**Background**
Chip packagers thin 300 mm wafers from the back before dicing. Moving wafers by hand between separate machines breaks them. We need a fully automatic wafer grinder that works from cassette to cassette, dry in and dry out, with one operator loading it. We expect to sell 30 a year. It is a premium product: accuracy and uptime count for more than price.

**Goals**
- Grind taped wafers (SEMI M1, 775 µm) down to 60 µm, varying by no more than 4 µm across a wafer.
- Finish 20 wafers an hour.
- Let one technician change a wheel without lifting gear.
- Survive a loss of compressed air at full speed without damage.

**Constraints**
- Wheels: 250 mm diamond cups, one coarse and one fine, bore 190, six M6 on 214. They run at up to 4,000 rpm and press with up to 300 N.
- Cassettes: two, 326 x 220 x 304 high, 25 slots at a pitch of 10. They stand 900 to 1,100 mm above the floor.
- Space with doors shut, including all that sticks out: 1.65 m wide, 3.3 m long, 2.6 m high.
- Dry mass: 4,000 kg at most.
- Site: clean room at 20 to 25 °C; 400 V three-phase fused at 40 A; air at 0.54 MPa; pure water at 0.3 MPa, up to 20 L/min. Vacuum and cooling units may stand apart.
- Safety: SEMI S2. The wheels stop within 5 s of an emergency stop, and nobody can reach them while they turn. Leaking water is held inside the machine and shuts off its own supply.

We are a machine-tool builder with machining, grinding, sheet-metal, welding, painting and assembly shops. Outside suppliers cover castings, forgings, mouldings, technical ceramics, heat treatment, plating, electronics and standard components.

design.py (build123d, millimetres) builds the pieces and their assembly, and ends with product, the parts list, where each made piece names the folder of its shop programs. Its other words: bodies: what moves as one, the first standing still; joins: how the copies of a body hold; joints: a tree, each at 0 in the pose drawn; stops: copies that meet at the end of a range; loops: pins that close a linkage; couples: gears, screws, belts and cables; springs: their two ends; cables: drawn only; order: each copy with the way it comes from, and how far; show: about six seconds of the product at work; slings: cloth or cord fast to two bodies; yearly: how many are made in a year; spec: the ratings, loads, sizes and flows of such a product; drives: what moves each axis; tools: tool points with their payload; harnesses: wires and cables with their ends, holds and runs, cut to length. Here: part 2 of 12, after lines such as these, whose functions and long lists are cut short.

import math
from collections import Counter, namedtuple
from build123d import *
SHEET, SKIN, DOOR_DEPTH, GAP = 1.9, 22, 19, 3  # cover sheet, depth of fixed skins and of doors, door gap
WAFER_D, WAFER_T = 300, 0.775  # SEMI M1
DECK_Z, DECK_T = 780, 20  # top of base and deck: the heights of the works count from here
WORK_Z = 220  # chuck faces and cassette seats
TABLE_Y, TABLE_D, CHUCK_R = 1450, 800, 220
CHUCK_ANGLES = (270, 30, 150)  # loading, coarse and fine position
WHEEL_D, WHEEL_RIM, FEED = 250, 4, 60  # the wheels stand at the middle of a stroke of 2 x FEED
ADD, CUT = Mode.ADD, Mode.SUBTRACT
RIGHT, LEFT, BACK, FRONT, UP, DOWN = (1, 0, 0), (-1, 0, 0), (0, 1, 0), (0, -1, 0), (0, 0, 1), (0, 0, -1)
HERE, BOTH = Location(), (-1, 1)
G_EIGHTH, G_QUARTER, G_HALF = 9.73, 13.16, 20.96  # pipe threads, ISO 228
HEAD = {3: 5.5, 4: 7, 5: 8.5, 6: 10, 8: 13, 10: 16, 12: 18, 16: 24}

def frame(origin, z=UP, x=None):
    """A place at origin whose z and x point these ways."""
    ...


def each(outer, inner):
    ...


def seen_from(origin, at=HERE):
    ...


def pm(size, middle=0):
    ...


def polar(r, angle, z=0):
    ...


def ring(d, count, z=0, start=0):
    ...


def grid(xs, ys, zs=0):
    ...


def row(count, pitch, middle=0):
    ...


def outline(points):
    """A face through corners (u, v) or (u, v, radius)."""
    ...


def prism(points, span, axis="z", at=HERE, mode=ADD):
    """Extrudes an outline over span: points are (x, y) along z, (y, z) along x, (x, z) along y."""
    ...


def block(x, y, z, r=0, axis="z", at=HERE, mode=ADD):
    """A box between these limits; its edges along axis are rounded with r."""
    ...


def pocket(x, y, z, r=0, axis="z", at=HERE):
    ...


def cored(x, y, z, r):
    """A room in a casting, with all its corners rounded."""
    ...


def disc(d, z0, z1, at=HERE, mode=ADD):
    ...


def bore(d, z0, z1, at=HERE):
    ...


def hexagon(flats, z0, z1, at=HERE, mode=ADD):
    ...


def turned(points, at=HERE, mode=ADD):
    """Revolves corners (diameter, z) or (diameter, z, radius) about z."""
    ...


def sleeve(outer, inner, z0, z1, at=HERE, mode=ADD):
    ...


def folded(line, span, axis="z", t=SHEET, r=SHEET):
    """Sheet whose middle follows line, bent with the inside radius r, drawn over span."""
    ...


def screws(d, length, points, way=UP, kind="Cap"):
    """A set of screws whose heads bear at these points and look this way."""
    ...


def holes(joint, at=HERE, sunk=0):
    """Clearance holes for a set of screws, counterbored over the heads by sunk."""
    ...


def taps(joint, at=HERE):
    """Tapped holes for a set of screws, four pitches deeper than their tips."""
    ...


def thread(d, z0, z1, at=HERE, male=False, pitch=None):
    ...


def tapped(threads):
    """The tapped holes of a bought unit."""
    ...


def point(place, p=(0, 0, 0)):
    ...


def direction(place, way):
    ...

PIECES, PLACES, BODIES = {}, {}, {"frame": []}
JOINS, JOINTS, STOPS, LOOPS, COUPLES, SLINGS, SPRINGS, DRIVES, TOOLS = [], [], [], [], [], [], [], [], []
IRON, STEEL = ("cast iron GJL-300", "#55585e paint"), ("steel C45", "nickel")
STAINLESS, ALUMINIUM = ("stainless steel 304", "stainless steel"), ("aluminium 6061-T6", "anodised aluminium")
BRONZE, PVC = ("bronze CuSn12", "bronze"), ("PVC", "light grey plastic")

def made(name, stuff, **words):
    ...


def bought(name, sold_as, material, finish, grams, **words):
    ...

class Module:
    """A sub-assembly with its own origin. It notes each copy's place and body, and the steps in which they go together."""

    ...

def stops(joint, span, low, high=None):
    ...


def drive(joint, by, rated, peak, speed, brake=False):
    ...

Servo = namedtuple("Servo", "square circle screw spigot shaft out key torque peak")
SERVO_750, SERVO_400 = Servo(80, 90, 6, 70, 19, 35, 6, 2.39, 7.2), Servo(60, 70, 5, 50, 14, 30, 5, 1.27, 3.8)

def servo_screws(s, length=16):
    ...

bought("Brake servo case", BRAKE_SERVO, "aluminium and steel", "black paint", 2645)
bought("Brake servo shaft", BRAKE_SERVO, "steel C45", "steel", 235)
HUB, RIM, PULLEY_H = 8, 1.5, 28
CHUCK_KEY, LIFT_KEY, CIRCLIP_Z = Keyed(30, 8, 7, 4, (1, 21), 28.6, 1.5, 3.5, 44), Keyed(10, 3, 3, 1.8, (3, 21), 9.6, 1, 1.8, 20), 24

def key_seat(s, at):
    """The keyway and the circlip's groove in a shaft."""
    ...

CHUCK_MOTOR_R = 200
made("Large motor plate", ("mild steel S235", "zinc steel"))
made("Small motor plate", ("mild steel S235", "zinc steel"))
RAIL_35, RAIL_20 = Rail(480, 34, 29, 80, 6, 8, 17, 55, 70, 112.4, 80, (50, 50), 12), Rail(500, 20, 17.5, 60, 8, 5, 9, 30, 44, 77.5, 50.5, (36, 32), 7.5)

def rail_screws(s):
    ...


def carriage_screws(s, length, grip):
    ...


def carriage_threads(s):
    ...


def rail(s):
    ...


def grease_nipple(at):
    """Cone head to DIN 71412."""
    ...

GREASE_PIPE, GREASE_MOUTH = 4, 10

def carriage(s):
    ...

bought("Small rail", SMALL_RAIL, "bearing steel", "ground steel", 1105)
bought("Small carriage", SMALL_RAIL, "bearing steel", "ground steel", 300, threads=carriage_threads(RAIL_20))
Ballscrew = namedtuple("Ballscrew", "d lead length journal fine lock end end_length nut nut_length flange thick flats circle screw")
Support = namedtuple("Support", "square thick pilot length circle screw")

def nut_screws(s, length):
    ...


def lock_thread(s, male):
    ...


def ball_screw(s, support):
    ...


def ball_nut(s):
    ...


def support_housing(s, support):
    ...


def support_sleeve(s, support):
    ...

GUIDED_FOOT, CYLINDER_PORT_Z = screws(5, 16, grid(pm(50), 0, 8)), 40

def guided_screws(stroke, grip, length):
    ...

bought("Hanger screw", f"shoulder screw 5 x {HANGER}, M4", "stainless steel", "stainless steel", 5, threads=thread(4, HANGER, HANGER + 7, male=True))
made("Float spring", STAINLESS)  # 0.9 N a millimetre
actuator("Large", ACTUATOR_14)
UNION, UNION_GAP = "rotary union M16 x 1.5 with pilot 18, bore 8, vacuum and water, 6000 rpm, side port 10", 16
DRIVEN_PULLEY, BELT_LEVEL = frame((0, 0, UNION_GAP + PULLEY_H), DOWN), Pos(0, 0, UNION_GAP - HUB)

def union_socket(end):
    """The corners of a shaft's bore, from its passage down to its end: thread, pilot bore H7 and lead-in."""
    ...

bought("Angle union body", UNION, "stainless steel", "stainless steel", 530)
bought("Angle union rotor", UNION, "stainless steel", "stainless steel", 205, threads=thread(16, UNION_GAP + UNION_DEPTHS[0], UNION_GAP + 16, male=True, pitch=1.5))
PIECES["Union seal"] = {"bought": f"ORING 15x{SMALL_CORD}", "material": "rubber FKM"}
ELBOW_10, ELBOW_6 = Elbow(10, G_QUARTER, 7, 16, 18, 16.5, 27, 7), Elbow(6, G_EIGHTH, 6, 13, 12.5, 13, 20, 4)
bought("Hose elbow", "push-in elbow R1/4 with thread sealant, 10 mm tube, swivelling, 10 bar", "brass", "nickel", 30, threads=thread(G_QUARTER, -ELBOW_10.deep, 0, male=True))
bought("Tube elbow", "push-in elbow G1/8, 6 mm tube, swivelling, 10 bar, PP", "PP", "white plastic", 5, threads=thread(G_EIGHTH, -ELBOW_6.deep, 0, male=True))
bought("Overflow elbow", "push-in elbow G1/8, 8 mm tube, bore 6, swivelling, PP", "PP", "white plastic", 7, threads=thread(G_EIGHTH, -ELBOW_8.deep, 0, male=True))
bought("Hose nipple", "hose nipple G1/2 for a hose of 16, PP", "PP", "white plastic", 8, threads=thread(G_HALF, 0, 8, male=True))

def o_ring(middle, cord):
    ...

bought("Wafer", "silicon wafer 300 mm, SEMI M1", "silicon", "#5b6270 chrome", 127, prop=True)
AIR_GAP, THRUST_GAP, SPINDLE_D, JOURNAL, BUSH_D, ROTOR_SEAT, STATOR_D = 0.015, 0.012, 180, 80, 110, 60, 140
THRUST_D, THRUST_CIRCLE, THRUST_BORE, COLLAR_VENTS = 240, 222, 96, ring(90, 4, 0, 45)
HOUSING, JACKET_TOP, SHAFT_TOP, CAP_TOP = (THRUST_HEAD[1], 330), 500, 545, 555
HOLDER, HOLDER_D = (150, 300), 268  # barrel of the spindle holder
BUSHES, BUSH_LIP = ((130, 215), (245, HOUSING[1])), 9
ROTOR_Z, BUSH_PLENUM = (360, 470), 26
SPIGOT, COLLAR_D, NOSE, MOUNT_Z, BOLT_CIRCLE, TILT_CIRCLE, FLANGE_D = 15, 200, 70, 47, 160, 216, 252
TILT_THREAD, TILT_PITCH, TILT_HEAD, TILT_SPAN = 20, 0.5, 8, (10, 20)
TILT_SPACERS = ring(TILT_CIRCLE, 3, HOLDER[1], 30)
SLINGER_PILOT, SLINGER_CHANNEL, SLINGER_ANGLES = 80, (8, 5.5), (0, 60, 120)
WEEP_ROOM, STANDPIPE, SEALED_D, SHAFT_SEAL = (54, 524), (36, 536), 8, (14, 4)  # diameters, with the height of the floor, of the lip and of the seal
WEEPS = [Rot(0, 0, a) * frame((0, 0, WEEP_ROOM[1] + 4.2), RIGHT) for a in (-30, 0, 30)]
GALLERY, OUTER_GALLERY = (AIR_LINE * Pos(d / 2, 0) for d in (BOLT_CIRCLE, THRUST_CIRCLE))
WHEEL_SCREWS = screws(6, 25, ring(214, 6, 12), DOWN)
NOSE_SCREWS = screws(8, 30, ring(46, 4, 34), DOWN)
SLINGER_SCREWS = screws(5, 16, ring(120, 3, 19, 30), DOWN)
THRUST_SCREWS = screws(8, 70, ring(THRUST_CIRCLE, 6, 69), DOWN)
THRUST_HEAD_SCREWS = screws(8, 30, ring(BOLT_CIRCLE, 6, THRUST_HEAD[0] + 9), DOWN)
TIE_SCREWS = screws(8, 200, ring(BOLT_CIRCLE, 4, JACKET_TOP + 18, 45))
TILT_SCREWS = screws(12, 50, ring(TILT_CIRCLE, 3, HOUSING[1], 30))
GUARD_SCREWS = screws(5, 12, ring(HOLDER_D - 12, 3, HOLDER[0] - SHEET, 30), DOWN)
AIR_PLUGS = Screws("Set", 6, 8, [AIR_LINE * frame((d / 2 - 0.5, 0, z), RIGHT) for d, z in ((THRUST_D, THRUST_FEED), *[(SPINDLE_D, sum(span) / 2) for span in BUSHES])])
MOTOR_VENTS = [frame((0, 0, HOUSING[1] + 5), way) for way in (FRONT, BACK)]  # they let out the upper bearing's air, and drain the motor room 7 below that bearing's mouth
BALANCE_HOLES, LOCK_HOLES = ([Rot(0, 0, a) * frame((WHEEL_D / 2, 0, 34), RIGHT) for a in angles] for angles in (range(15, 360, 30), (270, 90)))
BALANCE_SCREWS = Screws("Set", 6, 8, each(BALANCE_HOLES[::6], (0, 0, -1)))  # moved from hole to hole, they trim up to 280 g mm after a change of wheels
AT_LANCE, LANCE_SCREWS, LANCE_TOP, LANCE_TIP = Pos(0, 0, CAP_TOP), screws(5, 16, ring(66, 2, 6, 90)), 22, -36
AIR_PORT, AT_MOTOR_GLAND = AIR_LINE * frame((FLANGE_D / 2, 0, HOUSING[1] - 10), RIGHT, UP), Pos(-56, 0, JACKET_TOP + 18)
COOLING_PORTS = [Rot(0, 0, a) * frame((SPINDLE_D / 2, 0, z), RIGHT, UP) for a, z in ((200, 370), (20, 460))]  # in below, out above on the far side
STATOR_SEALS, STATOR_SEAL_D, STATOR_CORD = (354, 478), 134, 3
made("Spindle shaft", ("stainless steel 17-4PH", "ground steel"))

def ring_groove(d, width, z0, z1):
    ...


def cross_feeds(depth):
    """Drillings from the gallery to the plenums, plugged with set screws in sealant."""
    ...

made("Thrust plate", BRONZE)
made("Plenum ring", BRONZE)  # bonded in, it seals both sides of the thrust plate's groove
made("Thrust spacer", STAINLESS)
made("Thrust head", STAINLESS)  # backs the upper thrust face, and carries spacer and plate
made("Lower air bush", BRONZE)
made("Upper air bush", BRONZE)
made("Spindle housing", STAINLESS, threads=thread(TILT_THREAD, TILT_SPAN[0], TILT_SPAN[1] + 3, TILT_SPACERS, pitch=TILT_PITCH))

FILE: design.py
def make_spindle_housing():
    foot, top = HOUSING
    with BuildPart() as p:
        turned([(BUSH_D, foot + 1), (BUSH_D + 1.2, foot), (SPINDLE_D, foot), (SPINDLE_D, top - 20, 2), (FLANGE_D - 2, top - 20), (FLANGE_D, top - 19), (FLANGE_D, top - 1), (FLANGE_D - 2, top),
                (STATOR_D - 0.1, top), (STATOR_D - 0.1, top + SPIGOT - 2), (STATOR_D - 2, top + SPIGOT), (126, top + SPIGOT), (126, top), (BUSH_D + 1.2, top), (BUSH_D, top - 1)])
        bore(6, foot, top - 8, GALLERY)
        bore(G_QUARTER, -13, 0, AIR_PORT)
        bore(5, (BOLT_CIRCLE - FLANGE_D) / 2 - 5, 0, AIR_PORT)
        cross_feeds(36)
        bore(6, 50, 100, frame((0, 0, (BUSHES[0][1] + BUSHES[1][0]) / 2), FRONT))  # vent between the bushes
        bore(10, top - 20, top, ring(TILT_CIRCLE + 4, 2))  # M10 for lifting eyes
        bore(6, BUSH_D / 2, SPINDLE_D / 2, MOTOR_VENTS)
        bore(TILT_THREAD, TILT_SPAN[0], TILT_SPAN[1] + 3, TILT_SPACERS)  # M20 x 0.5
        taps(THRUST_HEAD_SCREWS)
        taps(TIE_SCREWS)
        holes(TILT_SCREWS)
    return p.part


made("Motor jacket", STAINLESS)
def make_motor_jacket():
    with BuildPart() as p:
        turned([(STATOR_D - 0.07, HOUSING[1] + 1), (STATOR_D + 2, HOUSING[1]), (SPINDLE_D, HOUSING[1]), (SPINDLE_D, JACKET_TOP), (STATOR_D + 2, JACKET_TOP), (STATOR_D - 0.07, JACKET_TOP - 3)])
        holes(TIE_SCREWS)
        bore(G_QUARTER, -13, 0, COOLING_PORTS)
        bore(7, -25, 0, COOLING_PORTS)
        bore(6, BUSH_D / 2, SPINDLE_D, MOTOR_VENTS)
    return p.part


made("Spindle cap", ALUMINIUM)
def make_spindle_cap():
    room, floor = WEEP_ROOM
    with BuildPart() as p:
        turned([(32, JACKET_TOP - 7), (STATOR_D - 2, JACKET_TOP - 7), (STATOR_D - 0.12, JACKET_TOP - 6), (STATOR_D - 0.12, JACKET_TOP), (SPINDLE_D, JACKET_TOP), (SPINDLE_D, JACKET_TOP + 17),
                (SPINDLE_D - 2, JACKET_TOP + 18), (78, JACKET_TOP + 18, 2), (78, CAP_TOP - 1), (76, CAP_TOP), (room, CAP_TOP), (room, floor), (STANDPIPE[0], floor), STANDPIPE, (32, STANDPIPE[1])])
        bore(8, room / 2 - 2, 40, WEEPS)  # a worn seal shows here: they pass 2 L/min before the water reaches the standpipe's lip
        holes(TIE_SCREWS)
        taps(LANCE_SCREWS, AT_LANCE)
        bore(20, -25, 0, AT_MOTOR_GLAND)  # M20 x 1.5
    return p.part


made("Water lance", STAINLESS)  # feeds the grinding water through a lip seal into the shaft's bore
def make_water_lance():
    pilot = WEEP_ROOM[0] - 0.05
    with BuildPart() as p:
        turned([(0, LANCE_TIP), (SEALED_D - 1, LANCE_TIP), (SEALED_D, LANCE_TIP + 2), (SEALED_D, -4, 1), (pilot - 1, -4), (pilot, -3.5), (pilot, 0), (78, 0), (78, 6), (26, 6, 1), (26, LANCE_TOP), (0, LANCE_TOP)])
        bore(6, LANCE_TIP, LANCE_TOP)
        bore(G_QUARTER, LANCE_TOP - 13, LANCE_TOP)
        holes(LANCE_SCREWS)
    return p.part


bought("Shaft seal", "rotary shaft seal 8 x 14 x 4, FKM, stainless spring, 5 bar", "rubber FKM", "black rubber", 1)  # 1.7 m/s on the lance
def make_shaft_seal():  # its back is z = 0, and its hollow side faces the water
    shaft, (outer, high) = SEALED_D, SHAFT_SEAL
    with BuildPart() as p:
        turned([(shaft + 0.6, 0), (outer + 0.1, 0), (outer + 0.1, high), (outer - 2, high), (outer - 2, 1.2), (shaft + 2, 1.2), (shaft + 2, high - 0.5), (shaft - 0.2, high - 0.5), (shaft - 0.2, high - 1.2)])
    return p.part


bought("Shaft flinger", "stretch-fit flinger ring with skirt for a shaft of 30, 46 x 13, FKM", "rubber FKM", "black rubber", 14)  # throws what passes the seal over the standpipe
def make_shaft_flinger():
    lip = STANDPIPE[1]
    with BuildPart() as p:
        turned([(29.6, lip + 2), (40, lip + 2), (40, lip - 5), (46, lip - 5), (46, lip + 4), (36, lip + 8), (29.6, lip + 8)])
    return p.part


bought("Hose connector", "straight push-in connector R1/4 with thread sealant, 10 mm tube, 10 bar", "stainless steel", "stainless steel", 20, threads=thread(G_QUARTER, -ELBOW_10.deep, 0, male=True))
def make_hose_connector():
    with BuildPart() as p:
        disc(G_QUARTER, -ELBOW_10.deep, 0)
        hexagon(17, 0, 16)
        disc(14, 16, 21)
        bore(ELBOW_10.bore, -ELBOW_10.deep, 3)
        bore(ELBOW_10.tube, 3, 21)
    return p.part


bought("Motor gland", "screened cable gland M20 x 1.5 for a cable of 11", "brass", "nickel", 38, threads=thread(20, -6, 0, male=True, pitch=1.5))
def make_motor_gland():
    with BuildPart() as p:
        hexagon(22, 0, 4)
        turned([(0, -6), (20, -6), (20, 0), (21, 0), (21, 23, 4), (0, 23)])
        hexagon(22, 8, 17)
        bore(11, -6, 23)
    return p.part


SPINDLE_MOTOR = "built-in synchronous spindle motor 5.5 kW, 400 V, 26 N m, 4000 rpm, water-cooled, with thermistor"
bought("Spindle stator", SPINDLE_MOTOR, "copper and steel", "copper", 9500)
def make_spindle_stator():
    with BuildPart() as p:
        turned([(96, 345), (STATOR_D, 345), (STATOR_D, 362), (STATOR_D - 8, 362), (STATOR_D - 8, 468), (STATOR_D, 468), (STATOR_D, 488), (96, 488), (96, 465), (88, 465), (88, 365), (96, 365)])
        sleeve(STATOR_D + 1, STATOR_D - 4.8, -2, 2, grid(0, 0, STATOR_SEALS), CUT)
    return p.part


PIECES["Stator seal"] = {"bought": f"ORING {STATOR_SEAL_D}x{STATOR_CORD}", "material": "rubber FKM"}
def make_stator_seal():
    return o_ring(STATOR_D - 2.4, STATOR_CORD)  # stretched into its groove


bought("Spindle rotor", SPINDLE_MOTOR, "steel", "blackened steel", 2600)
def make_spindle_rotor():
    with BuildPart() as p:
        sleeve(87, ROTOR_SEAT, *ROTOR_Z)
    return p.part


# With its screw eased, each is turned by a tommy bar: one degree tilts the wheel by 1.3 microns over the wafer's radius.
made("Tilt spacer", ("bronze CuAl10", BRONZE[1]), threads=thread(TILT_THREAD, *TILT_SPAN, male=True, pitch=TILT_PITCH))
def make_tilt_spacer():
    start, end = TILT_SPAN
    with BuildPart() as p:
        turned([(13, 0), (30, 0), (30, TILT_HEAD), (TILT_THREAD - 1, TILT_HEAD), (TILT_THREAD - 1, start), (TILT_THREAD, start), (TILT_THREAD, end - 0.5), (TILT_THREAD - 1, end), (13, end)])
        bore(4, 10, 16, [Rot(0, 0, a) * frame((0, 0, TILT_HEAD / 2), RIGHT) for a in range(0, 360, 60)])
    return p.part


made("Wheel mount", STAINLESS)
def make_wheel_mount():
    with BuildPart() as p:
        turned([(10, 34), (62, 34), (62, 28), (SLINGER_PILOT, 28), (SLINGER_PILOT, 25), (176, 25), (180, 20), (188, 20), (189.96, 21), (189.96, 25), (WHEEL_D, 25), (WHEEL_D, 44), (110, 52),
                (NOSE + 1, 52), (NOSE, 51.5), (NOSE, MOUNT_Z), (10, MOUNT_Z)])
        holes(NOSE_SCREWS)
        taps(WHEEL_SCREWS)
        taps(SLINGER_SCREWS)
        taps(BALANCE_SCREWS._replace(length=10, seats=BALANCE_HOLES))
        bore(8, -10, 0, LOCK_HOLES)  # a pin through the guard holds the spindle while the wheel's screws are turned
    return p.part


made("Water slinger", STAINLESS)  # throws the water from the shaft's bore out to the segments
def make_water_slinger():
    with BuildPart() as p:
        disc(160, 19, 25)
        sleeve(SLINGER_PILOT - 0.02, 64, 25, 27.5)  # centres it in the mount
        pocket(pm(90), pm(SLINGER_CHANNEL[0] / 2), (27.5 - SLINGER_CHANNEL[1], 28), at=[Rot(0, 0, a) for a in SLINGER_ANGLES])
        holes(SLINGER_SCREWS)
    return p.part


def wheel_body():
    with BuildPart() as p:
        turned([(190, 25), (190, 12), (200, 5), (WHEEL_D + 4, 5), (WHEEL_D + 4, 25)])
        sleeve(WHEEL_D, WHEEL_D - 2 * WHEEL_RIM, 5, 8, mode=CUT)
        holes(WHEEL_SCREWS, sunk=10)
    return p.part


def wheel_segments(count):
    with BuildPart() as p:
        sleeve(WHEEL_D, WHEEL_D - 2 * WHEEL_RIM, 0, 8)
        pocket(pm(6, WHEEL_D / 2), pm(1.5), (0, 5), at=[Rot(0, 0, 360 * k / count) for k in range(count)])
    return p.part


COARSE_WHEEL, FINE_WHEEL = "diamond cup wheel 250, bore 190, 325 grit, vitrified", "diamond cup wheel 250, bore 190, 2000 grit, resin bond"
bought("Coarse wheel", COARSE_WHEEL, "aluminium", "aluminium", 1100)
def make_coarse_wheel():
    return wheel_body()


bought("Coarse segments", COARSE_WHEEL, "ceramic", "#4d5a4a plastic", 60)
def make_coarse_segments():
    return wheel_segments(24)


bought("Fine wheel", FINE_WHEEL, "aluminium", "aluminium", 1100)
def make_fine_wheel():
    return wheel_body()


bought("Fine segments", FINE_WHEEL, "ceramic", "#9a6b3c plastic", 50)
def make_fine_segments():
    return wheel_segments(36)


GUARD_D = 270
made("Wheel guard ring", STAINLESS)
def make_wheel_guard_ring():
    with BuildPart() as p:
        sleeve(GUARD_D, THRUST_D + 3, HOLDER[0] - SHEET, HOLDER[0])
        holes(GUARD_SCREWS)
    return p.part


made("Wheel guard", STAINLESS)
def make_wheel_guard():
    with BuildPart() as p:
        sleeve(GUARD_D, GUARD_D - 2 * SHEET, 15, HOLDER[0] - SHEET)
        bore(9, 0, 20, LOCK_HOLES[0])
    return p.part


def build_spindle(name, at):
    """The spindle cartridge in its holder, as it is run in on the bench."""
    m, turns = Module(f"{name} cartridge", at, f"{name} feed"), f"{name} spindle"
    housing = m.put("Spindle housing")
    m.screw(AIR_PLUGS._replace(seats=AIR_PLUGS.seats[1:]))
    m.put("Tilt spacer", TILT_SPACERS, DOWN, 200)
    m.put("Spindle holder", way=DOWN, travel=200)
    m.screw(TILT_SCREWS)
    head = m.put("Thrust head", way=DOWN)
    m.screw(THRUST_HEAD_SCREWS)
    m.put("Upper air bush", travel=120, glue=housing)
    m.put("Lower air bush", way=DOWN, travel=120, glue=[housing, head])
    shaft = m.put("Spindle shaft", way=DOWN, travel=450, body=turns)
    m.put("Thrust spacer", way=DOWN)
    m.put("Plenum ring", way=DOWN, glue=m.put("Thrust plate", way=DOWN))
    m.screw(THRUST_SCREWS)
    m.screw(AIR_PLUGS._replace(seats=AIR_PLUGS.seats[:1]))
    jacket = m.put("Motor jacket", travel=230)
    motor = Module(f"{name} spindle motor", at, m.body)
    stator, rotor = motor.unit(HERE, [("Spindle stator", None), ("Spindle rotor", turns)])
    motor.put("Stator seal", grid(0, 0, STATOR_SEALS), "opened")
    m.take(motor, UP, 220)
    JOINS.extend([[stator, jacket, "press"], [rotor, shaft, "press"]])
    m.put("Spindle cap")
    m.screw(TIE_SCREWS)
    m.put("Motor gland", AT_MOTOR_GLAND)
    m.put("Shaft flinger", body=turns, press=shaft)
    m.put("Shaft seal", frame((0, 0, SHAFT_TOP - 1), DOWN), body=turns, press=shaft)
    m.put("Water lance", AT_LANCE)
    m.screw(LANCE_SCREWS, AT_LANCE)
    m.put("Hose connector", AT_LANCE * Pos(0, 0, LANCE_TOP))
    m.joint(turns, "hinge")
    drive(turns, (stator, rotor), 26, 39, 4000 * 6)
    return m


# ============================================================ column and feed slide
# Origin: on the spindle's axis, in the top of the base.
WEAR = 4.5  # the stroke follows the segments so far as they wear; then the stop keeps the wheel's body off the chuck
LIMIT_LEAD = 0.5  # the limit switches are screwed in or out until they open so far before the stops
WHEEL_Z = WORK_Z + FEED - WEAR
AT_WHEEL = Pos(0, 0, WHEEL_Z)
RAIL_Y, COLUMN_BACK, COLUMN_TOP, COLUMN_HALF, COLUMN_WALL = 222, 512, 850, 136, 25
FOOT_HALF, FOOT_T, RAIL_X, CHANNEL_HALF, SCALE_X, TONGUE = 185, 40, 100, 55, 140, 30
GROUND_PLATE = 31  # from flat stock of 31.75
SLIDE_Y, SLIDE_Z, SLIDE_HALF = (RAIL_Y - RAIL_35.top - GROUND_PLATE, RAIL_Y - RAIL_35.top), (415, 735), 170
COLUMN_WINDOWS, COLUMN_WAY = (160, 425, 690), (48, 385)  # core windows in the back; hole for leads in the top
HAND_HOLES = grid(0, 385, (460, 690))  # in both sides: they reach the limit switches and the hoses from the folding doors
AT_COLUMN_CORE, AT_HOSE_GLAND, HOSE_GLAND = Pos(0, 385), Pos(0, 440, COLUMN_TOP), 50  # the spindle's hoses rise inside the column
FEED_Y, CHANNEL_Y, NUT_Z, RAIL_SEAT = 207, 258, (560, 610), 342
FEED_SCREW, FEED_SUPPORT = Ballscrew(32, 5, 368, 25, 1.5, 15, 20, 32, 50, 52, 80, 12, 62, 65, 8), Support(79, 27, 63, 57, 80, 8)
STOOL, STOOL_WINDOW = (COLUMN_TOP + GROUND_PLATE, 1007), (24, (52, 104))
FEED_RAILS = [frame((x, RAIL_Y, 585), FRONT, UP) for x in pm(RAIL_X)]
FEED_CARRIAGES = [Pos(-110, 0), Pos(90, 0) * Rot(0, 0, 180)]  # their grease fittings face each other
# A distributor on the slide's outer edge shares out the grease from one nipple, which looks at the rear folding door.
GREASE_BLOCKS, GREASE_SCREWS = {s: frame((s * SLIDE_HALF, sum(SLIDE_Y) / 2, sum(SLIDE_Z) / 2), (s, 0, 0)) for s in BOTH}, screws(5, 16, grid(0, pm(10), 9))
GREASE_OUTLETS = {"nut": [(27.5, 0, 0)], "near": grid(27.5, pm(19)), "far": grid(19, pm(7))}
AT_FEED_SUPPORT, AT_FEED_MOTOR = frame((0, FEED_Y, STOOL[0] + FEED_SUPPORT.thick), DOWN), frame((0, FEED_Y, STOOL[1]), DOWN, LEFT)
AT_FEED_NUT, AT_STOOL = Pos(0, FEED_Y, NUT_Z[1]), Pos(0, FEED_Y, STOOL[0])
FEED_STOPS = screws(16, 25, grid(0, CHANNEL_Y, (NUT_Z[0] - FEED - HEAD[16] / 2, NUT_Z[1] + FEED + HEAD[16] / 2)), FRONT)  # the nut bracket meets their heads
FEED_LIMITS = [frame((32, CHANNEL_Y, z), FRONT) for z in (NUT_Z[0] - FEED + LIMIT_LEAD, NUT_Z[1] + FEED - LIMIT_LEAD)]
AT_SCALE = frame((SCALE_X, 254, 660), RIGHT, UP)
COLUMN_SCREWS = screws(16, 70, grid(pm(163), (260, 370, 480), FOOT_T))
SLIDE_SCREWS = carriage_screws(RAIL_35, 30, 19)
HOLDER_EAR, EAR_X = 25, 135  # the holder's flange is milled to this thickness outside EAR_X
HOLDER_SCREWS = screws(12, 50, grid(pm(148), SLIDE_Y[0] - HOLDER_EAR, row(3, 54, WHEEL_Z + sum(HOLDER) / 2 + 1)), FRONT)
NUT_BRACKET_SCREWS = screws(8, 30, grid(pm(32), SLIDE_Y[1] - 18, (522, 546)), FRONT)
BEARING_PLATE_SCREWS = screws(8, 50, grid(pm(100), (245, 315), STOOL[0]))
FEED_SUPPORT_SCREWS = screws(8, 50, ring(FEED_SUPPORT.circle, 4, 0, 45), DOWN)
STOOL_SCREWS = screws(8, 30, ring(146, 3, 12, 90))
SCALE_SCREWS = screws(4, 35, grid(pm(117.5), 0, 18))
READER_THREADS, READER_SCREWS = thread(4, 18, 8, grid(pm(20), 23)), screws(4, 20, grid(pm(20), 23, 30))
READER_ARM_SCREWS = screws(5, 35, grid(SCALE_X + 24, SLIDE_Y[0] + 5, pm(18, 660)), FRONT)


def column_casting():
    """A ribbed box on a flange, with pads for the rails and the scale."""
    core, face = COLUMN_HALF - COLUMN_WALL, RAIL_Y + 5
    side = [(FOOT_HALF, 0), (FOOT_HALF, FOOT_T + 3), (COLUMN_HALF, FOOT_T + 3, 10), (COLUMN_HALF, COLUMN_TOP)]
    prism(side + [(-x, *rest) for x, *rest in side[::-1]], (face, COLUMN_BACK), "y")
    block(pm(FOOT_HALF), (RAIL_Y, face), (0, 25))  # bears on the base's edge
    for x in pm(RAIL_X):
        block(pm(22, x), (RAIL_Y, face), (RAIL_SEAT, COLUMN_TOP))
        block(pm(4, x - math.copysign(RAIL_35.wide / 2 + 4, x)), (RAIL_Y - 5, face), (RAIL_SEAT, COLUMN_TOP))  # shoulder that lines the rail up
    block(pm(135), pm(18), (-8, 0), at=AT_SCALE)
    pocket(pm(CHANNEL_HALF), (RAIL_Y - 20, CHANNEL_Y), (RAIL_SEAT - 10, COLUMN_TOP + 30), 20, "y")  # channel for the screw
    for rooms in ((-30, 280), (300, 550), (570, COLUMN_TOP - 35)):
        cored(pm(core), (CHANNEL_Y + COLUMN_WALL, COLUMN_BACK - COLUMN_WALL), rooms, 12)
        for x in ((-core + 1, -CHANNEL_HALF - 20), (CHANNEL_HALF + 20, core - 1)):
            cored(x, (face + COLUMN_WALL, 330), (rooms[0] + 1, rooms[1] - 1), 12)
    bore(130, 100, 700, AT_COLUMN_CORE)
    pocket(pm(65), pm(30, COLUMN_BACK), pm(75), 40, "y", grid(0, 0, COLUMN_WINDOWS))
    pocket(pm(COLUMN_HALF), pm(50), pm(60), 40, "x", HAND_HOLES)


made("Column", IRON)
def make_column():
    with BuildPart() as p:
        column_casting()
        bore(20, COLUMN_TOP - 36, COLUMN_TOP, (0, 390))  # M20 for a lifting eye
        bore(22, COLUMN_TOP - 36, COLUMN_TOP, COLUMN_WAY)  # an M12 plug passes
        bore(HOSE_GLAND, -36, 0, AT_HOSE_GLAND)  # M50 x 1.5
        holes(COLUMN_SCREWS, sunk=4)
        taps(rail_screws(RAIL_35), FEED_RAILS)
        taps(BEARING_PLATE_SCREWS)
        bore(12, -COLUMN_WALL, 0, FEED_LIMITS)
        taps(FEED_STOPS)
        taps(SCALE_SCREWS, AT_SCALE)
    return p.part


GLAND_HOLES = ring(23, 4, 0, 45)
bought("Hose gland", "cable gland M50 x 1.5, insert with four holes of 10", "PA6", "grey plastic", 75, threads=thread(HOSE_GLAND, -12, 0, male=True, pitch=1.5))
def make_hose_gland():
    with BuildPart() as p:
        hexagon(56, 0, 7)
        turned([(42, 0), (42, -12), (HOSE_GLAND, -12), (HOSE_GLAND, 0), (52, 0), (52, 36, 7), (0, 36), (0, 18), (42, 18)])
        bore(42, 0, 7)
        bore(10, 0, 36, GLAND_HOLES)
    return p.part


FEED_RAIL = "profile rail and carriage 35, standard, 480 long, 49.5 kN"
bought("Feed rail", FEED_RAIL, "bearing steel", "ground steel", 3020)
def make_feed_rail():
    return rail(RAIL_35)


bought("Feed carriage", FEED_RAIL, "bearing steel", "ground steel", 1450, threads=carriage_threads(RAIL_35))
def make_feed_carriage():
    return carriage(RAIL_35)


made("Slide plate", STEEL)
def make_slide_plate():
    with BuildPart() as p:
        block(pm(SLIDE_HALF), SLIDE_Y, SLIDE_Z, 6, "y")
        pocket(pm(TONGUE / 2), pm(5, SLIDE_Y[0]), SLIDE_Z)  # keeps the holder upright
        holes(SLIDE_SCREWS, each(FEED_RAILS, FEED_CARRIAGES), 15)
        holes(NUT_BRACKET_SCREWS, sunk=15)
        holes(READER_ARM_SCREWS, sunk=5)
        taps(GREASE_SCREWS, list(GREASE_BLOCKS.values()))
        bore(HOLDER_SCREWS.d, -60, 0, HOLDER_SCREWS.seats)
    return p.part


def holder_casting():
    """A barrel on a neck and a flange, whose tongue lies in the slide's groove."""
    side = [(105, 0), (105, SLIDE_Y[0] - 28, 12), (SLIDE_HALF, SLIDE_Y[0] - 28, 5), (SLIDE_HALF, SLIDE_Y[0])]
    disc(HOLDER_D, *HOLDER)
    prism(side + [(-x, *rest) for x, *rest in side[::-1]], HOLDER)
    block(pm(TONGUE / 2 - 0.02), pm(4, SLIDE_Y[0]), HOLDER)
    bore(SPINDLE_D + 6, *HOLDER)
    bore(34, *HOLDER, grid(pm(72), 100))  # cored; they take the slings


made("Spindle holder", IRON)
def make_spindle_holder():
    with BuildPart() as p:
        holder_casting()
        pocket(pm(20), (SLIDE_Y[0] - 40, SLIDE_Y[0] - HOLDER_EAR), HOLDER, at=grid(pm(EAR_X + 20), 0))
        holes(HOLDER_SCREWS, seen_from(AT_WHEEL))
        taps(TILT_SCREWS)
        taps(GUARD_SCREWS)
    return p.part


made("Nut bracket", STEEL)
def make_nut_bracket():
    with BuildPart() as p:
        prism([(SLIDE_Y[1], 510), (SLIDE_Y[1] + 20, 510), (SLIDE_Y[1] + 20, NUT_Z[0]), (CHANNEL_Y - 3, NUT_Z[0]), (CHANNEL_Y - 3, NUT_Z[1]), (SLIDE_Y[1], NUT_Z[1])], pm(45), "x")
        bore(FEED_SCREW.nut + 0.1, -44, 0, AT_FEED_NUT)
        bore(FEED_SCREW.d + 4, -60, 0, AT_FEED_NUT)
        pocket(pm(45), pm(7, SLIDE_Y[1]), pm(11, sum(SLIDE_Z) / 2))  # the far carriages' grease pipes
        taps(nut_screws(FEED_SCREW, 30), AT_FEED_NUT)
        taps(NUT_BRACKET_SCREWS)
    return p.part


bought("Grease distributor", "progressive grease distributor, 5 outlets of 0.2 cm3 for pipe 4, with nipple and cycle pin", "steel", "zinc steel", 480)
def make_grease_distributor():
    with BuildPart() as p:
        block((-12, 36), pm(28), (0, 25), 2)
        grease_nipple(Pos(20, 0, 25))
        disc(6, 25, 32, (20, 18))  # the pin moves once all five outlets have had their share
        bore(GREASE_PIPE, 0, 8, [at for outlets in GREASE_OUTLETS.values() for at in outlets])
        holes(GREASE_SCREWS, sunk=16)
    return p.part


bought("Limit sensor", "flush inductive switch M12 x 1, range 4, 24 V, 1 NC", "brass", "nickel", 35, threads=thread(12, -COLUMN_WALL, 0, male=True, pitch=1))
def make_limit_sensor():
    with BuildPart() as p:
        disc(12, -40, 0)
        hexagon(17, -COLUMN_WALL - 4, -COLUMN_WALL)
        sockets("Limit sensor")
    return p.part


made("Bearing plate", STEEL)
def make_bearing_plate():
    with BuildPart() as p:
        block(pm(SCALE_X), (-85, 125), (-GROUND_PLATE, 0), 10)
        bore(FEED_SUPPORT.pilot, -GROUND_PLATE, 0)
        holes(BEARING_PLATE_SCREWS, seen_from(AT_STOOL))
        taps(FEED_SUPPORT_SCREWS, seen_from(AT_STOOL, AT_FEED_SUPPORT))
        taps(STOOL_SCREWS)
    return p.part


made("Motor stool", ALUMINIUM)
def make_motor_stool():
    top, inside = STOOL[1] - STOOL[0], 99.5  # centred on the flange of the screw's bearing
    with BuildPart() as p:
        turned([(inside, 1), (inside + 2, 0), (164, 0), (164, 11), (162, 12), (124, 12, 2), (124, top - 1), (122, top), (SERVO_750.spigot + 1, top), (SERVO_750.spigot, top - 0.5),
                (SERVO_750.spigot, top - 16), (inside, top - 16, 2)])
        pocket(pm(STOOL_WINDOW[0]), (-70, -40), STOOL_WINDOW[1], 8, "y")  # reaches the coupling's screws
        holes(STOOL_SCREWS)
        taps(servo_screws(SERVO_750, 25), seen_from(AT_STOOL, AT_FEED_MOTOR))
    return p.part


FEED_BALL_SCREW, FEED_BEARING = "ball screw and nut 32 x 5, ground, preloaded, thread 368 long, 18.8 kN", "flanged angular contact bearing pair 25 with lock nut, pilot 63"
bought("Feed screw", FEED_BALL_SCREW, "bearing steel", "ground steel", 2650, threads=lock_thread(FEED_SCREW, True))
def make_feed_screw():
    return ball_screw(FEED_SCREW, FEED_SUPPORT)


bought("Feed nut", FEED_BALL_SCREW, "bearing steel", "ground steel", 619)
def make_feed_nut():
    return ball_nut(FEED_SCREW)


bought("Feed support housing", FEED_BEARING, "steel", "blackened steel", 960)
def make_feed_support_housing():
    return support_housing(FEED_SCREW, FEED_SUPPORT)


bought("Feed support sleeve", FEED_BEARING, "bearing steel", "steel", 220, threads=lock_thread(FEED_SCREW, False))
def make_feed_support_sleeve():
    return support_sleeve(FEED_SCREW, FEED_SUPPORT)


bought("Feed coupling", "bellows coupling 15 N m, 49 x 59, clamp hubs 19 with keyway and 20", "aluminium and steel", "aluminium", 215)
def make_feed_coupling():
    with BuildPart() as p:
        disc(40, 13, 72)
        disc(49, 0, 22, grid(0, 0, (13, 50)))
        disc(47, 0, 2, grid(0, 0, (37, 41.5, 46)))
        bore(SERVO_750.shaft, 13, 40)
        bore(FEED_SCREW.end, 40, 72)
        pocket(pm(3), (0, 12.3), (13, 40))
    return p.part

SCALE = "sealed absolute glass scale, 120 travel, 0.1 micron, 5 V"
bought("Linear scale", SCALE, "aluminium", "anodised aluminium", 103)
def make_linear_scale():
    with BuildPart() as p:
        block(pm(129), pm(14), (0, 18))
        holes(SCALE_SCREWS)
    return p.part


bought("Scale reader", SCALE, "zinc", "black paint", 81, threads=READER_THREADS)
def make_scale_reader():
    with BuildPart() as p:
        block(pm(28), (15, 31), (1, 18))
        tapped(READER_THREADS)
    return p.part


made("Reader arm", ALUMINIUM)
def make_reader_arm():
    with BuildPart() as p:
        block(pm(28), (15, AT_SCALE.position.Y - SLIDE_Y[1]), (18, 30))
        holes(READER_SCREWS)
        taps(READER_ARM_SCREWS, seen_from(AT_SCALE))
    return p.part


def way_cover(z0, z1, folds):
    """A folded cover round three sides of the rails and the screw, with a frame at each end."""
    def hoop(inset):
        side = [(SCALE_X - 2 - inset, RAIL_Y + 2), (SCALE_X - 2 - inset, SLIDE_Y[0] + 6 + inset)]
        return side + [(-x, y) for x, y in side[::-1]]
    with BuildPart() as p:
        for k, z in enumerate(row(2 * folds + 1, (z1 - z0 - 2) / (2 * folds), (z0 + z1) / 2)):
            with BuildSketch(Plane.XY.offset(z)):
                add(outline(hoop(12 * (k % 2)) + hoop(12 * (k % 2) + 1.5)[::-1]))
        loft(ruled=True)
        for span in ((z0, z0 + 1), (z1 - 1, z1)):
            prism(hoop(-1) + hoop(14)[::-1], span)
    return p.part


bought("Lower way cover", "way cover bellows 276 x 81, 15 to 135 long, PU-coated fabric, self-adhesive end frames", "fabric", "black fabric", 90)
def make_lower_way_cover():
    return way_cover(HOOD_Z + SHEET, SLIDE_Z[0], 6)


bought("Upper way cover", "way cover bellows 276 x 81, 25 to 175 long, PU-coated fabric, self-adhesive end frames", "fabric", "black fabric", 110)
def make_upper_way_cover():
    return way_cover(SLIDE_Z[1], COLUMN_TOP, 8)


def fit_way_covers(m, name, at, k):
    for piece, seat in (("Lower way cover", "Hood rear-1"), ("Upper way cover", f"Bearing plate-{k}")):
        SLINGS.append([m.put(piece, at, "opened", glue=[seat, f"Slide plate-{k}"]), "frame", f"{name} feed"])


def build_head(name, at):
    """A column with its slide, feed drive, spindle and wheel."""
    m, slide, rotor, turns = Module(f"{name} head", at), f"{name} feed", f"{name} screw", f"{name} spindle"
    side = BOTH[at.position.X > 0]
    m.joint(slide, "slide", AT_FEED_NUT, pm(FEED))
    m.joint(rotor, "hinge", AT_FEED_SUPPORT)
    m.put("Column")
    m.put("Hose gland", AT_HOSE_GLAND, travel=30)
    for place in FEED_RAILS:
        m.put("Feed rail", place, FRONT)
        m.screw(rail_screws(RAIL_35), place)
        m.put("Feed carriage", each(place, FEED_CARRIAGES), UP, 430, slide)
    low, high = m.screw(FEED_STOPS)
    for place, window in zip(FEED_LIMITS, COLUMN_WINDOWS[1:]):
        m.put("Limit sensor", place, [(0, 40, 0), (0, 0, window - place.position.Z), (0, 250, 0)])
    bracket = m.put("Nut bracket", way=FRONT, body=slide)
    m.put("Slide plate", way=FRONT, body=slide)
    m.screw(NUT_BRACKET_SCREWS, body=slide)
    m.screw(SLIDE_SCREWS, each(FEED_RAILS, FEED_CARRIAGES), slide)
    screw, nut = m.unit(HERE, [("Feed screw", rotor, AT_FEED_SUPPORT), ("Feed nut", slide, AT_FEED_NUT * Rot(0, 0, 90 - 90 * side))], UP, 400)
    m.screw(nut_screws(FEED_SCREW, 30), AT_FEED_NUT, slide)
    m.put("Grease distributor", GREASE_BLOCKS[side], (side, 0, 0), body=slide)
    m.screw(GREASE_SCREWS, GREASE_BLOCKS[side], slide)
    m.put("Bearing plate", AT_STOOL, travel=120)
    m.screw(BEARING_PLATE_SCREWS)
    m.unit(AT_FEED_SUPPORT, [("Feed support housing", None), ("Feed support sleeve", rotor)], travel=120)
    m.screw(FEED_SUPPORT_SCREWS, AT_FEED_SUPPORT)
    coupling = m.put("Feed coupling", AT_FEED_MOTOR, body=rotor, clamp=screw)
    m.put("Motor stool", AT_STOOL, travel=130)
    m.screw(STOOL_SCREWS, AT_STOOL)
    motor = m.unit(AT_FEED_MOTOR, [("Brake servo case", None), ("Brake servo shaft", rotor)])
    m.screw(servo_screws(SERVO_750, 25), AT_FEED_MOTOR)
    JOINS.append([coupling, motor[1], "clamp"])
    m.unit(AT_SCALE, [("Linear scale", None), ("Scale reader", slide)], RIGHT)
    m.screw(SCALE_SCREWS, AT_SCALE)
    m.put("Reader arm", AT_SCALE, RIGHT, body=slide)
    m.screw(READER_ARM_SCREWS, body=slide)
    m.screw(READER_SCREWS, AT_SCALE, slide)
    m.take(build_spindle(name, at * AT_WHEEL), FRONT, 400)
    m.screw(HOLDER_SCREWS, body=slide)
    for port in (AIR_PORT, *COOLING_PORTS):
        m.put("Hose elbow", AT_WHEEL * port, tuple(direction(port, UP)), 15, slide)
    guard, mount = Module(f"{name} guard", at * AT_WHEEL, slide), Module(f"{name} mount", at * AT_WHEEL, turns)
    guard.put("Wheel guard", way=DOWN, weld=guard.put("Wheel guard ring"))
    m.take(guard, DOWN, 120)
    m.screw(GUARD_SCREWS, AT_WHEEL, slide)
    mount.put("Wheel mount")
    mount.screw(BALANCE_SCREWS, singly=True)
    m.take(mount, DOWN, 100)
    m.screw(NOSE_SCREWS, AT_WHEEL, turns)
    m.put("Water slinger", AT_WHEEL, DOWN, body=turns)
    m.screw(SLINGER_SCREWS, AT_WHEEL, turns)
    wheel, _ = m.unit(AT_WHEEL, [(f"{name.title()} wheel", turns), (f"{name.title()} segments", turns)], DOWN)
    m.screw(WHEEL_SCREWS, AT_WHEEL, turns)
    stops(slide, pm(FEED), (bracket, low), (bracket, high))
    COUPLES.append({"follows": rotor, "drive": slide, "ratio": 360 / FEED_SCREW.lead, "between": [screw, nut], "unit": True})
    newtons = 0.9 * 2000 * math.pi / FEED_SCREW.lead
    drive(slide, motor, SERVO_750.torque * newtons, SERVO_750.peak * newtons, 50, brake=True)  # the slide's 1900 N come back to the brake as 1.4 N m
    TOOLS.append({"on": wheel, "at": point(at * AT_WHEEL), "payload_kg": 1.2})
    return m


# ============================================================ index table and chucks
# Origin: on the table's axis, in the top of the base. Chuck pieces have the same heights, about the chuck's axis.
AT_TABLE = Pos(0, TABLE_Y, DECK_Z)
RING_SEAT, RING_H, TABLE_UNDER, TABLE_TOP = 14, 56, 80, 140
BEARING_TOP, PLATTER, POROUS_D, POROUS_T = TABLE_TOP + 28, (183, 198), WAFER_D - 4, 8
CARRIER, INDEX_END, BRAKE_T = (28, 37.53), -140, 9.53  # motor carrier; lower end of the index shaft, with the brake disc under it
BRAKE_R, DOG, OVERRUN, STOP_T, CLAMP_LIFT = 200, (270, 8), 2, 12.7, 0.5  # the dog's reach and its width in degrees; degrees from each end of travel to the hard stop
INDEX_TRAVEL, RING_D, CHUCK_BEARING_D, CHUCK_CIRCLE, SHAFT_BORE = 240, (572, 716), 240, 165, 52
BEARING_FOOT, CHUCK_BEARING_BORE, CHUCK_RACE, CHUCK_FLANGE = BEARING_TOP - 40, 150, 195, 184
CHUCK_TEETH, INDEX_TEETH, INDEX_CENTRES, INDEX_GEAR = (60, 24), (90, 30), 351.7, 20
CHUCKS = [Rot(0, 0, a) * Pos(CHUCK_R, 0) for a in CHUCK_ANGLES]
CHUCK_END, CHUCK_FLAT, SHAFT_WINDOW, GEARBOX_T = CARRIER[0] + UNION_GAP, 14, (7, (-110, -24)), 12.7
CHUCK_MOTORS = [Rot(0, 0, a + 60) * Pos(CHUCK_MOTOR_R, 0, CARRIER[0]) * Rot(0, 0, 90) for a in CHUCK_ANGLES]  # plugs toward the shaft
WINDOW_ANGLES = [a + turn for a in CHUCK_ANGLES for turn in (0, 60)]
FINS = [Rot(0, 0, a + 60) * Pos(0, 0, TABLE_TOP) for a in CHUCK_ANGLES]
DRESSERS, DRESS_LIFT = [Rot(0, 0, a) * Pos(330, 0, TABLE_TOP) for a in (80, 200)], 20  # raised, the stones stand well over the partitions
DRESSER_PORT = frame((-82, -12, 0), DOWN)  # bedded in sealant, the elbow covers the tubes' hole in the table
DRESSER_WAYS = each(DRESSERS, (*point(DRESSER_PORT)[:2], -TABLE_TOP))
GEARBOX = Servo(90, 100, 6, 80, 22, 48, 6, 130, 208)
AT_GEARBOX, AT_INDEX_PULLEY = Pos(INDEX_CENTRES, 0, -207), Pos(0, 0, INDEX_END - BRAKE_T - 43)
AT_INDEX_MOTOR = AT_GEARBOX * Pos(0, 0, -127)
RING_SCREWS, TABLE_SCREWS = screws(12, 75, ring(598, 12, RING_SEAT + 46)), screws(12, 75, [polar(345, b, TABLE_TOP - 14) for a in CHUCK_ANGLES for b in row(4, 20, a + 60)])
RING_THREADS = thread(12, RING_SEAT + RING_H, RING_SEAT + RING_H - 26, ring(690, 18))
CHUCK_BEARING_SCREWS, CHUCK_SPINDLE_SCREWS = screws(6, 45, ring(225, 6, BEARING_TOP - 6.6, 30)), screws(6, 35, ring(CHUCK_CIRCLE, 6, PLATTER[1] - 6.6, 30))
CHUCK_BEARING_THREADS = thread(6, BEARING_TOP, BEARING_TOP - 20, ring(CHUCK_CIRCLE, 6, 0, 30))
CUP_PILOT, CUP_SCREWS = 50, screws(5, 20, ring(323, 4, PLATTER[1] + 12))
INDEX_SHAFT_SCREWS, CARRIER_SCREWS = screws(8, 30, ring(137, 4, TABLE_UNDER - 14, 45), DOWN), screws(8, 30, ring(100, 4, CARRIER[0]), DOWN)
INDEX_PULLEY_SCREWS = screws(6, 65, ring(67, 4, AT_INDEX_PULLEY.position.Z), DOWN)
DOWEL, DOWEL_LENGTH, INDEX_DOWELS = 8, 40, ring(67, 2, INDEX_END - 25, 45)  # they carry the index torque through pulley, disc and shaft
INDEX_UNION_SCREWS, INDEX_UNION_D = screws(6, 35, ring(132, 3, -HUB, 75), DOWN), 104
TORQUE_PIN = screws(8, 16, [(-38, 70, 0)], DOWN)  # its head stands in the torque arm's slot
TORQUE_REACH = Vector(*point(AT_GEARBOX * TORQUE_PIN.seats[0])[:2])
AT_TORQUE_ARM, TORQUE_ARM_T = Rot(0, 0, math.degrees(math.atan2(TORQUE_REACH.Y, TORQUE_REACH.X))) * Pos(0, 0, -23), 6.35
TORQUE_ARM_SCREWS = screws(6, 16, grid(68, pm(11), -10), DOWN)
INDEX_UNION_PORTS = {**{f"chuck {k}": frame((0, -INDEX_UNION_D / 2, -130 - 20 * k), FRONT) for k in (1, 2, 3)},
                     **{f"dresser {k} {use}": frame((INDEX_UNION_D / 2, 0, -80 - 32 * k - 16 * n), RIGHT) for k in (1, 2) for n, use in enumerate(("out", "in"))}}
INDEX_LINES, DRESSER_WAY = {"chuck": 10, "dresser": 4}, 12
STOP_SCREWS = screws(10, 30, [polar(299, a, INDEX_END - STOP_T) for a in row(3, 45, 180)], DOWN)
AT_CLAMP = Rot(0, 0, 180) * Pos(BRAKE_R, 0, INDEX_END)
CLAMP_SEAT = -STOP_T - 18
CLAMP_SCREWS = screws(10, 30, grid(58, pm(20), CLAMP_SEAT), DOWN)
FIN_SCREWS = screws(5, 12, grid((90, 375), 12, SHEET))
GEARBOX_PLATE_SCREWS = screws(10, 30, grid((-15, 55), pm(100)), DOWN)
INDEX_SLACKEN, INDEX_TAKE_UP = 10, 4  # the plate slides so far in, to lift the belt over the pinion's flange, and out, to tension it
GEARBOX_THREADS = thread(6, -127, -115, ring(SERVO_750.circle, 4, 0, 45))
DRESSER_CAP, DRESSER_CAP_T, STONE_T = (94, 47, 46), 2, 11  # raised, the cap's skirt still laps the cylinder by 10
STONE_SCREWS = guided_screws(DRESS_LIFT, DRESSER_CAP_T + 2, 12)._replace(kind="Button")


TABLE_BEARING = "crossed roller slewing ring 644 race, 572 x 716 x 56, sealed, preloaded"
bought("Table bearing inner", TABLE_BEARING, "alloy steel 42CrMo4", "steel", 24567)
def make_table_bearing_inner():
    with BuildPart() as p:
        turned([(RING_D[0], 0), (643.9, 0), (643.9, 20), (659.9, 28), (643.9, 36), (643.9, 46), (RING_D[0], 46)], (0, 0, RING_SEAT))
        holes(RING_SCREWS)
    return p.part


bought("Table bearing outer", TABLE_BEARING, "alloy steel 42CrMo4", "steel", 27476, threads=RING_THREADS)
def make_table_bearing_outer():
    with BuildPart() as p:
        turned([(RING_D[1], 10), (644, 10), (644, 20), (660, 28), (644, 36), (644, RING_H), (RING_D[1], RING_H)], (0, 0, RING_SEAT))
        tapped(RING_THREADS)
    return p.part


TABLE_SEAT, RIMS, RIM_TOP = RING_SEAT + RING_H, (316, 300), TABLE_TOP + 20  # labyrinth rims under the platters
TABLE_BACK = [(0, TABLE_UNDER - 5), (SHAFT_BORE - 2, TABLE_UNDER - 5), (SHAFT_BORE - 0.12, TABLE_UNDER - 4), (SHAFT_BORE - 0.12, TABLE_UNDER), (650, TABLE_UNDER), (650, TABLE_SEAT),
              (RING_D[1] + 0.1, TABLE_SEAT), (RING_D[1] + 0.1, TABLE_SEAT - 3), (RING_D[1] + 2, TABLE_SEAT - 4), (TABLE_D - 24, TABLE_SEAT - 4), (TABLE_D - 24, 40), (TABLE_D, 40)]  # pilots for shaft and bearing, and the skirt
CHUCK_SEATS = ((RIMS[1], TABLE_TOP + 4), (CHUCK_BEARING_D, BEARING_FOOT), (CHUCK_RACE + 9, BEARING_FOOT - 2), (60, TABLE_SEAT))  # diameters and floors


def table_pockets():
    """Cored from below, round the chuck spindles and between them; ribs stay."""
    for at in CHUCKS:
        turned([(100, TABLE_SEAT), (100, TABLE_UNDER + 25, 10), (190, TABLE_UNDER + 25, 10), (190, TABLE_SEAT)], at, CUT)
    for a in CHUCK_ANGLES:
        turned([(0, TABLE_SEAT), (0, TABLE_UNDER + 30), (190, TABLE_UNDER + 30, 12), (190, TABLE_SEAT)], polar(CHUCK_R, a + 60), CUT)


made("Index table", (IRON[0], "nickel"))
def make_index_table():
    with BuildPart() as p:
        turned([*TABLE_BACK, (TABLE_D, TABLE_TOP - 2), (TABLE_D - 4, TABLE_TOP), (0, TABLE_TOP)])
        disc(RIMS[0], TABLE_TOP, RIM_TOP, CHUCKS)
        for d, floor in CHUCK_SEATS:
            bore(d, floor, RIM_TOP, CHUCKS)
        table_pockets()
        bore(DRESSER_WAY, TABLE_SEAT, TABLE_TOP, DRESSER_WAYS)
        bore(20, TABLE_TOP - 36, TABLE_TOP)  # for a lifting eye
        holes(TABLE_SCREWS, sunk=14)
        taps(CHUCK_BEARING_SCREWS, CHUCKS)
        taps(INDEX_SHAFT_SCREWS)
        taps(FIN_SCREWS, FINS)
        taps(GUIDED_FOOT, DRESSERS)
    return p.part


made("Table partition", STAINLESS)
def make_table_partition():
    with BuildPart() as p:
        folded([(0, WORK_Z + 6 - TABLE_TOP), (0, SHEET / 2), (19, SHEET / 2)], (14, TABLE_D / 2), "x")
        holes(FIN_SCREWS)
    return p.part


def chuck_ring(outside, play):
    race = [(CHUCK_RACE - play + step, BEARING_FOOT + z) for step, z in ((0, 0), (0, 12), (12, 20), (0, 28))]
    turned([(outside, BEARING_FOOT), *race, (CHUCK_RACE - play, BEARING_TOP), (outside, BEARING_TOP)])


CHUCK_BEARING = "double-row axial angular contact ball bearing for rotary tables 150 x 240 x 40, bolted, sealed, preloaded, 3600 rpm"
bought("Chuck bearing outer", CHUCK_BEARING, "bearing steel", "steel", 3200)
def make_chuck_bearing_outer():
    with BuildPart() as p:
        chuck_ring(CHUCK_BEARING_D, 0)
        holes(CHUCK_BEARING_SCREWS, sunk=9)
    return p.part


bought("Chuck bearing inner", CHUCK_BEARING, "bearing steel", "steel", 2400, threads=CHUCK_BEARING_THREADS)
def make_chuck_bearing_inner():
    with BuildPart() as p:
        chuck_ring(CHUCK_BEARING_BORE, 0.1)
        tapped(CHUCK_BEARING_THREADS)
    return p.part


SEAL_D, SEAL_CORD, SEAL_DEPTH = 20, 2, 1.55
PIECES["Vacuum seal"] = {"bought": f"ORING {SEAL_D}x{SEAL_CORD}", "material": "rubber FKM"}
def make_vacuum_seal():
    return o_ring(SEAL_D + SEAL_CORD, SEAL_CORD)


def seal_groove(z):
    sleeve(SEAL_D + 4.8, SEAL_D - 0.8, z - SEAL_DEPTH, z, mode=CUT)


made("Chuck spindle", STAINLESS)
def make_chuck_spindle():
    end, shoulder, pilot = CHUCK_END, CHUCK_END + PULLEY_H + 0.1, CHUCK_BEARING_BORE - 0.02
    with BuildPart() as p:
        turned([(29, end), (29.98, end + 0.5), (29.98, shoulder), (44, shoulder), (44, TABLE_TOP + 8, 3), (pilot - 2, TABLE_TOP + 8), (pilot, TABLE_TOP + 10), (pilot, BEARING_TOP),
                (CHUCK_FLANGE, BEARING_TOP), (CHUCK_FLANGE, PLATTER[0]), (8, PLATTER[0]), *union_socket(end)])
        pocket((CHUCK_FLAT, 16), pm(8), (end, end + PULLEY_H))  # flat for the pulley's set screw
        key_seat(CHUCK_KEY, Pos(0, 0, CARRIER[0]) * DRIVEN_PULLEY)
        seal_groove(PLATTER[0])
        holes(CHUCK_SPINDLE_SCREWS)
    return p.part


made("Chuck platter", STAINLESS)
def make_chuck_platter():
    with BuildPart() as p:
        turned([(8, PLATTER[0]), (CHUCK_FLANGE + 0.15, PLATTER[0]), (CHUCK_FLANGE + 0.15, PLATTER[0] - 4), (328, PLATTER[0] - 4), (328, TABLE_TOP + 10), (340, TABLE_TOP + 10), (340, PLATTER[1]),
                (CUP_PILOT, PLATTER[1]), (CUP_PILOT, PLATTER[1] - 5), (8, PLATTER[1] - 5)])
        seal_groove(PLATTER[1] - 5)
        ring_groove(CHUCK_CIRCLE, 15, CHUCK_SPINDLE_SCREWS.seats[0].position.Z, PLATTER[1])  # takes the screws' heads
        holes(CHUCK_SPINDLE_SCREWS)
        taps(CUP_SCREWS)
    return p.part


VACUUM_RING, VACUUM_SPOKE, SPOKE_ANGLES = 8, 7, (45, 135, 225, 315)


def vacuum_grooves(z0, z1, rings, hub=0, widths=(VACUUM_RING, VACUUM_SPOKE), at=HERE):
    """Ring grooves, and spokes that join them from the diameter hub outward."""
    for d in rings:
        sleeve(d + widths[0], d - widths[0], z0, z1, at, CUT)
    pocket((hub / 2, rings[-1] / 2), pm(widths[1] / 2), (z0, z1), at=each(at, [Rot(0, 0, a) for a in SPOKE_ANGLES]))


made("Chuck cup", ("ceramic Al2O3", "#efe9da plastic"))  # wafer chuck 300: a flat top 8 over the wafer, whose rim the gauge touches
def make_chuck_cup():
    floor = WORK_Z - POROUS_T
    with BuildPart() as p:
        turned([(8, PLATTER[1] - 5), (CUP_PILOT - 0.1, PLATTER[1] - 5), (CUP_PILOT - 0.1, PLATTER[1]), (340, PLATTER[1]), (340, PLATTER[1] + 12), (WAFER_D + 8, PLATTER[1] + 12), (WAFER_D + 8, WORK_Z),
                (POROUS_D + 0.1, WORK_Z), (POROUS_D + 0.1, floor), (8, floor)])
        vacuum_grooves(floor - 3, floor, (70, 140, 210, 272))
        holes(CUP_SCREWS)
    return p.part


made("Porous disc", ("ceramic Al2O3", "#6d625a plastic"))  # open-pored alumina
def make_porous_disc():
    with BuildPart() as p:
        disc(POROUS_D, -POROUS_T, 0)
    return p.part


made("Index shaft", STEEL)  # hollow: the chucks' hoses and cables pass through it
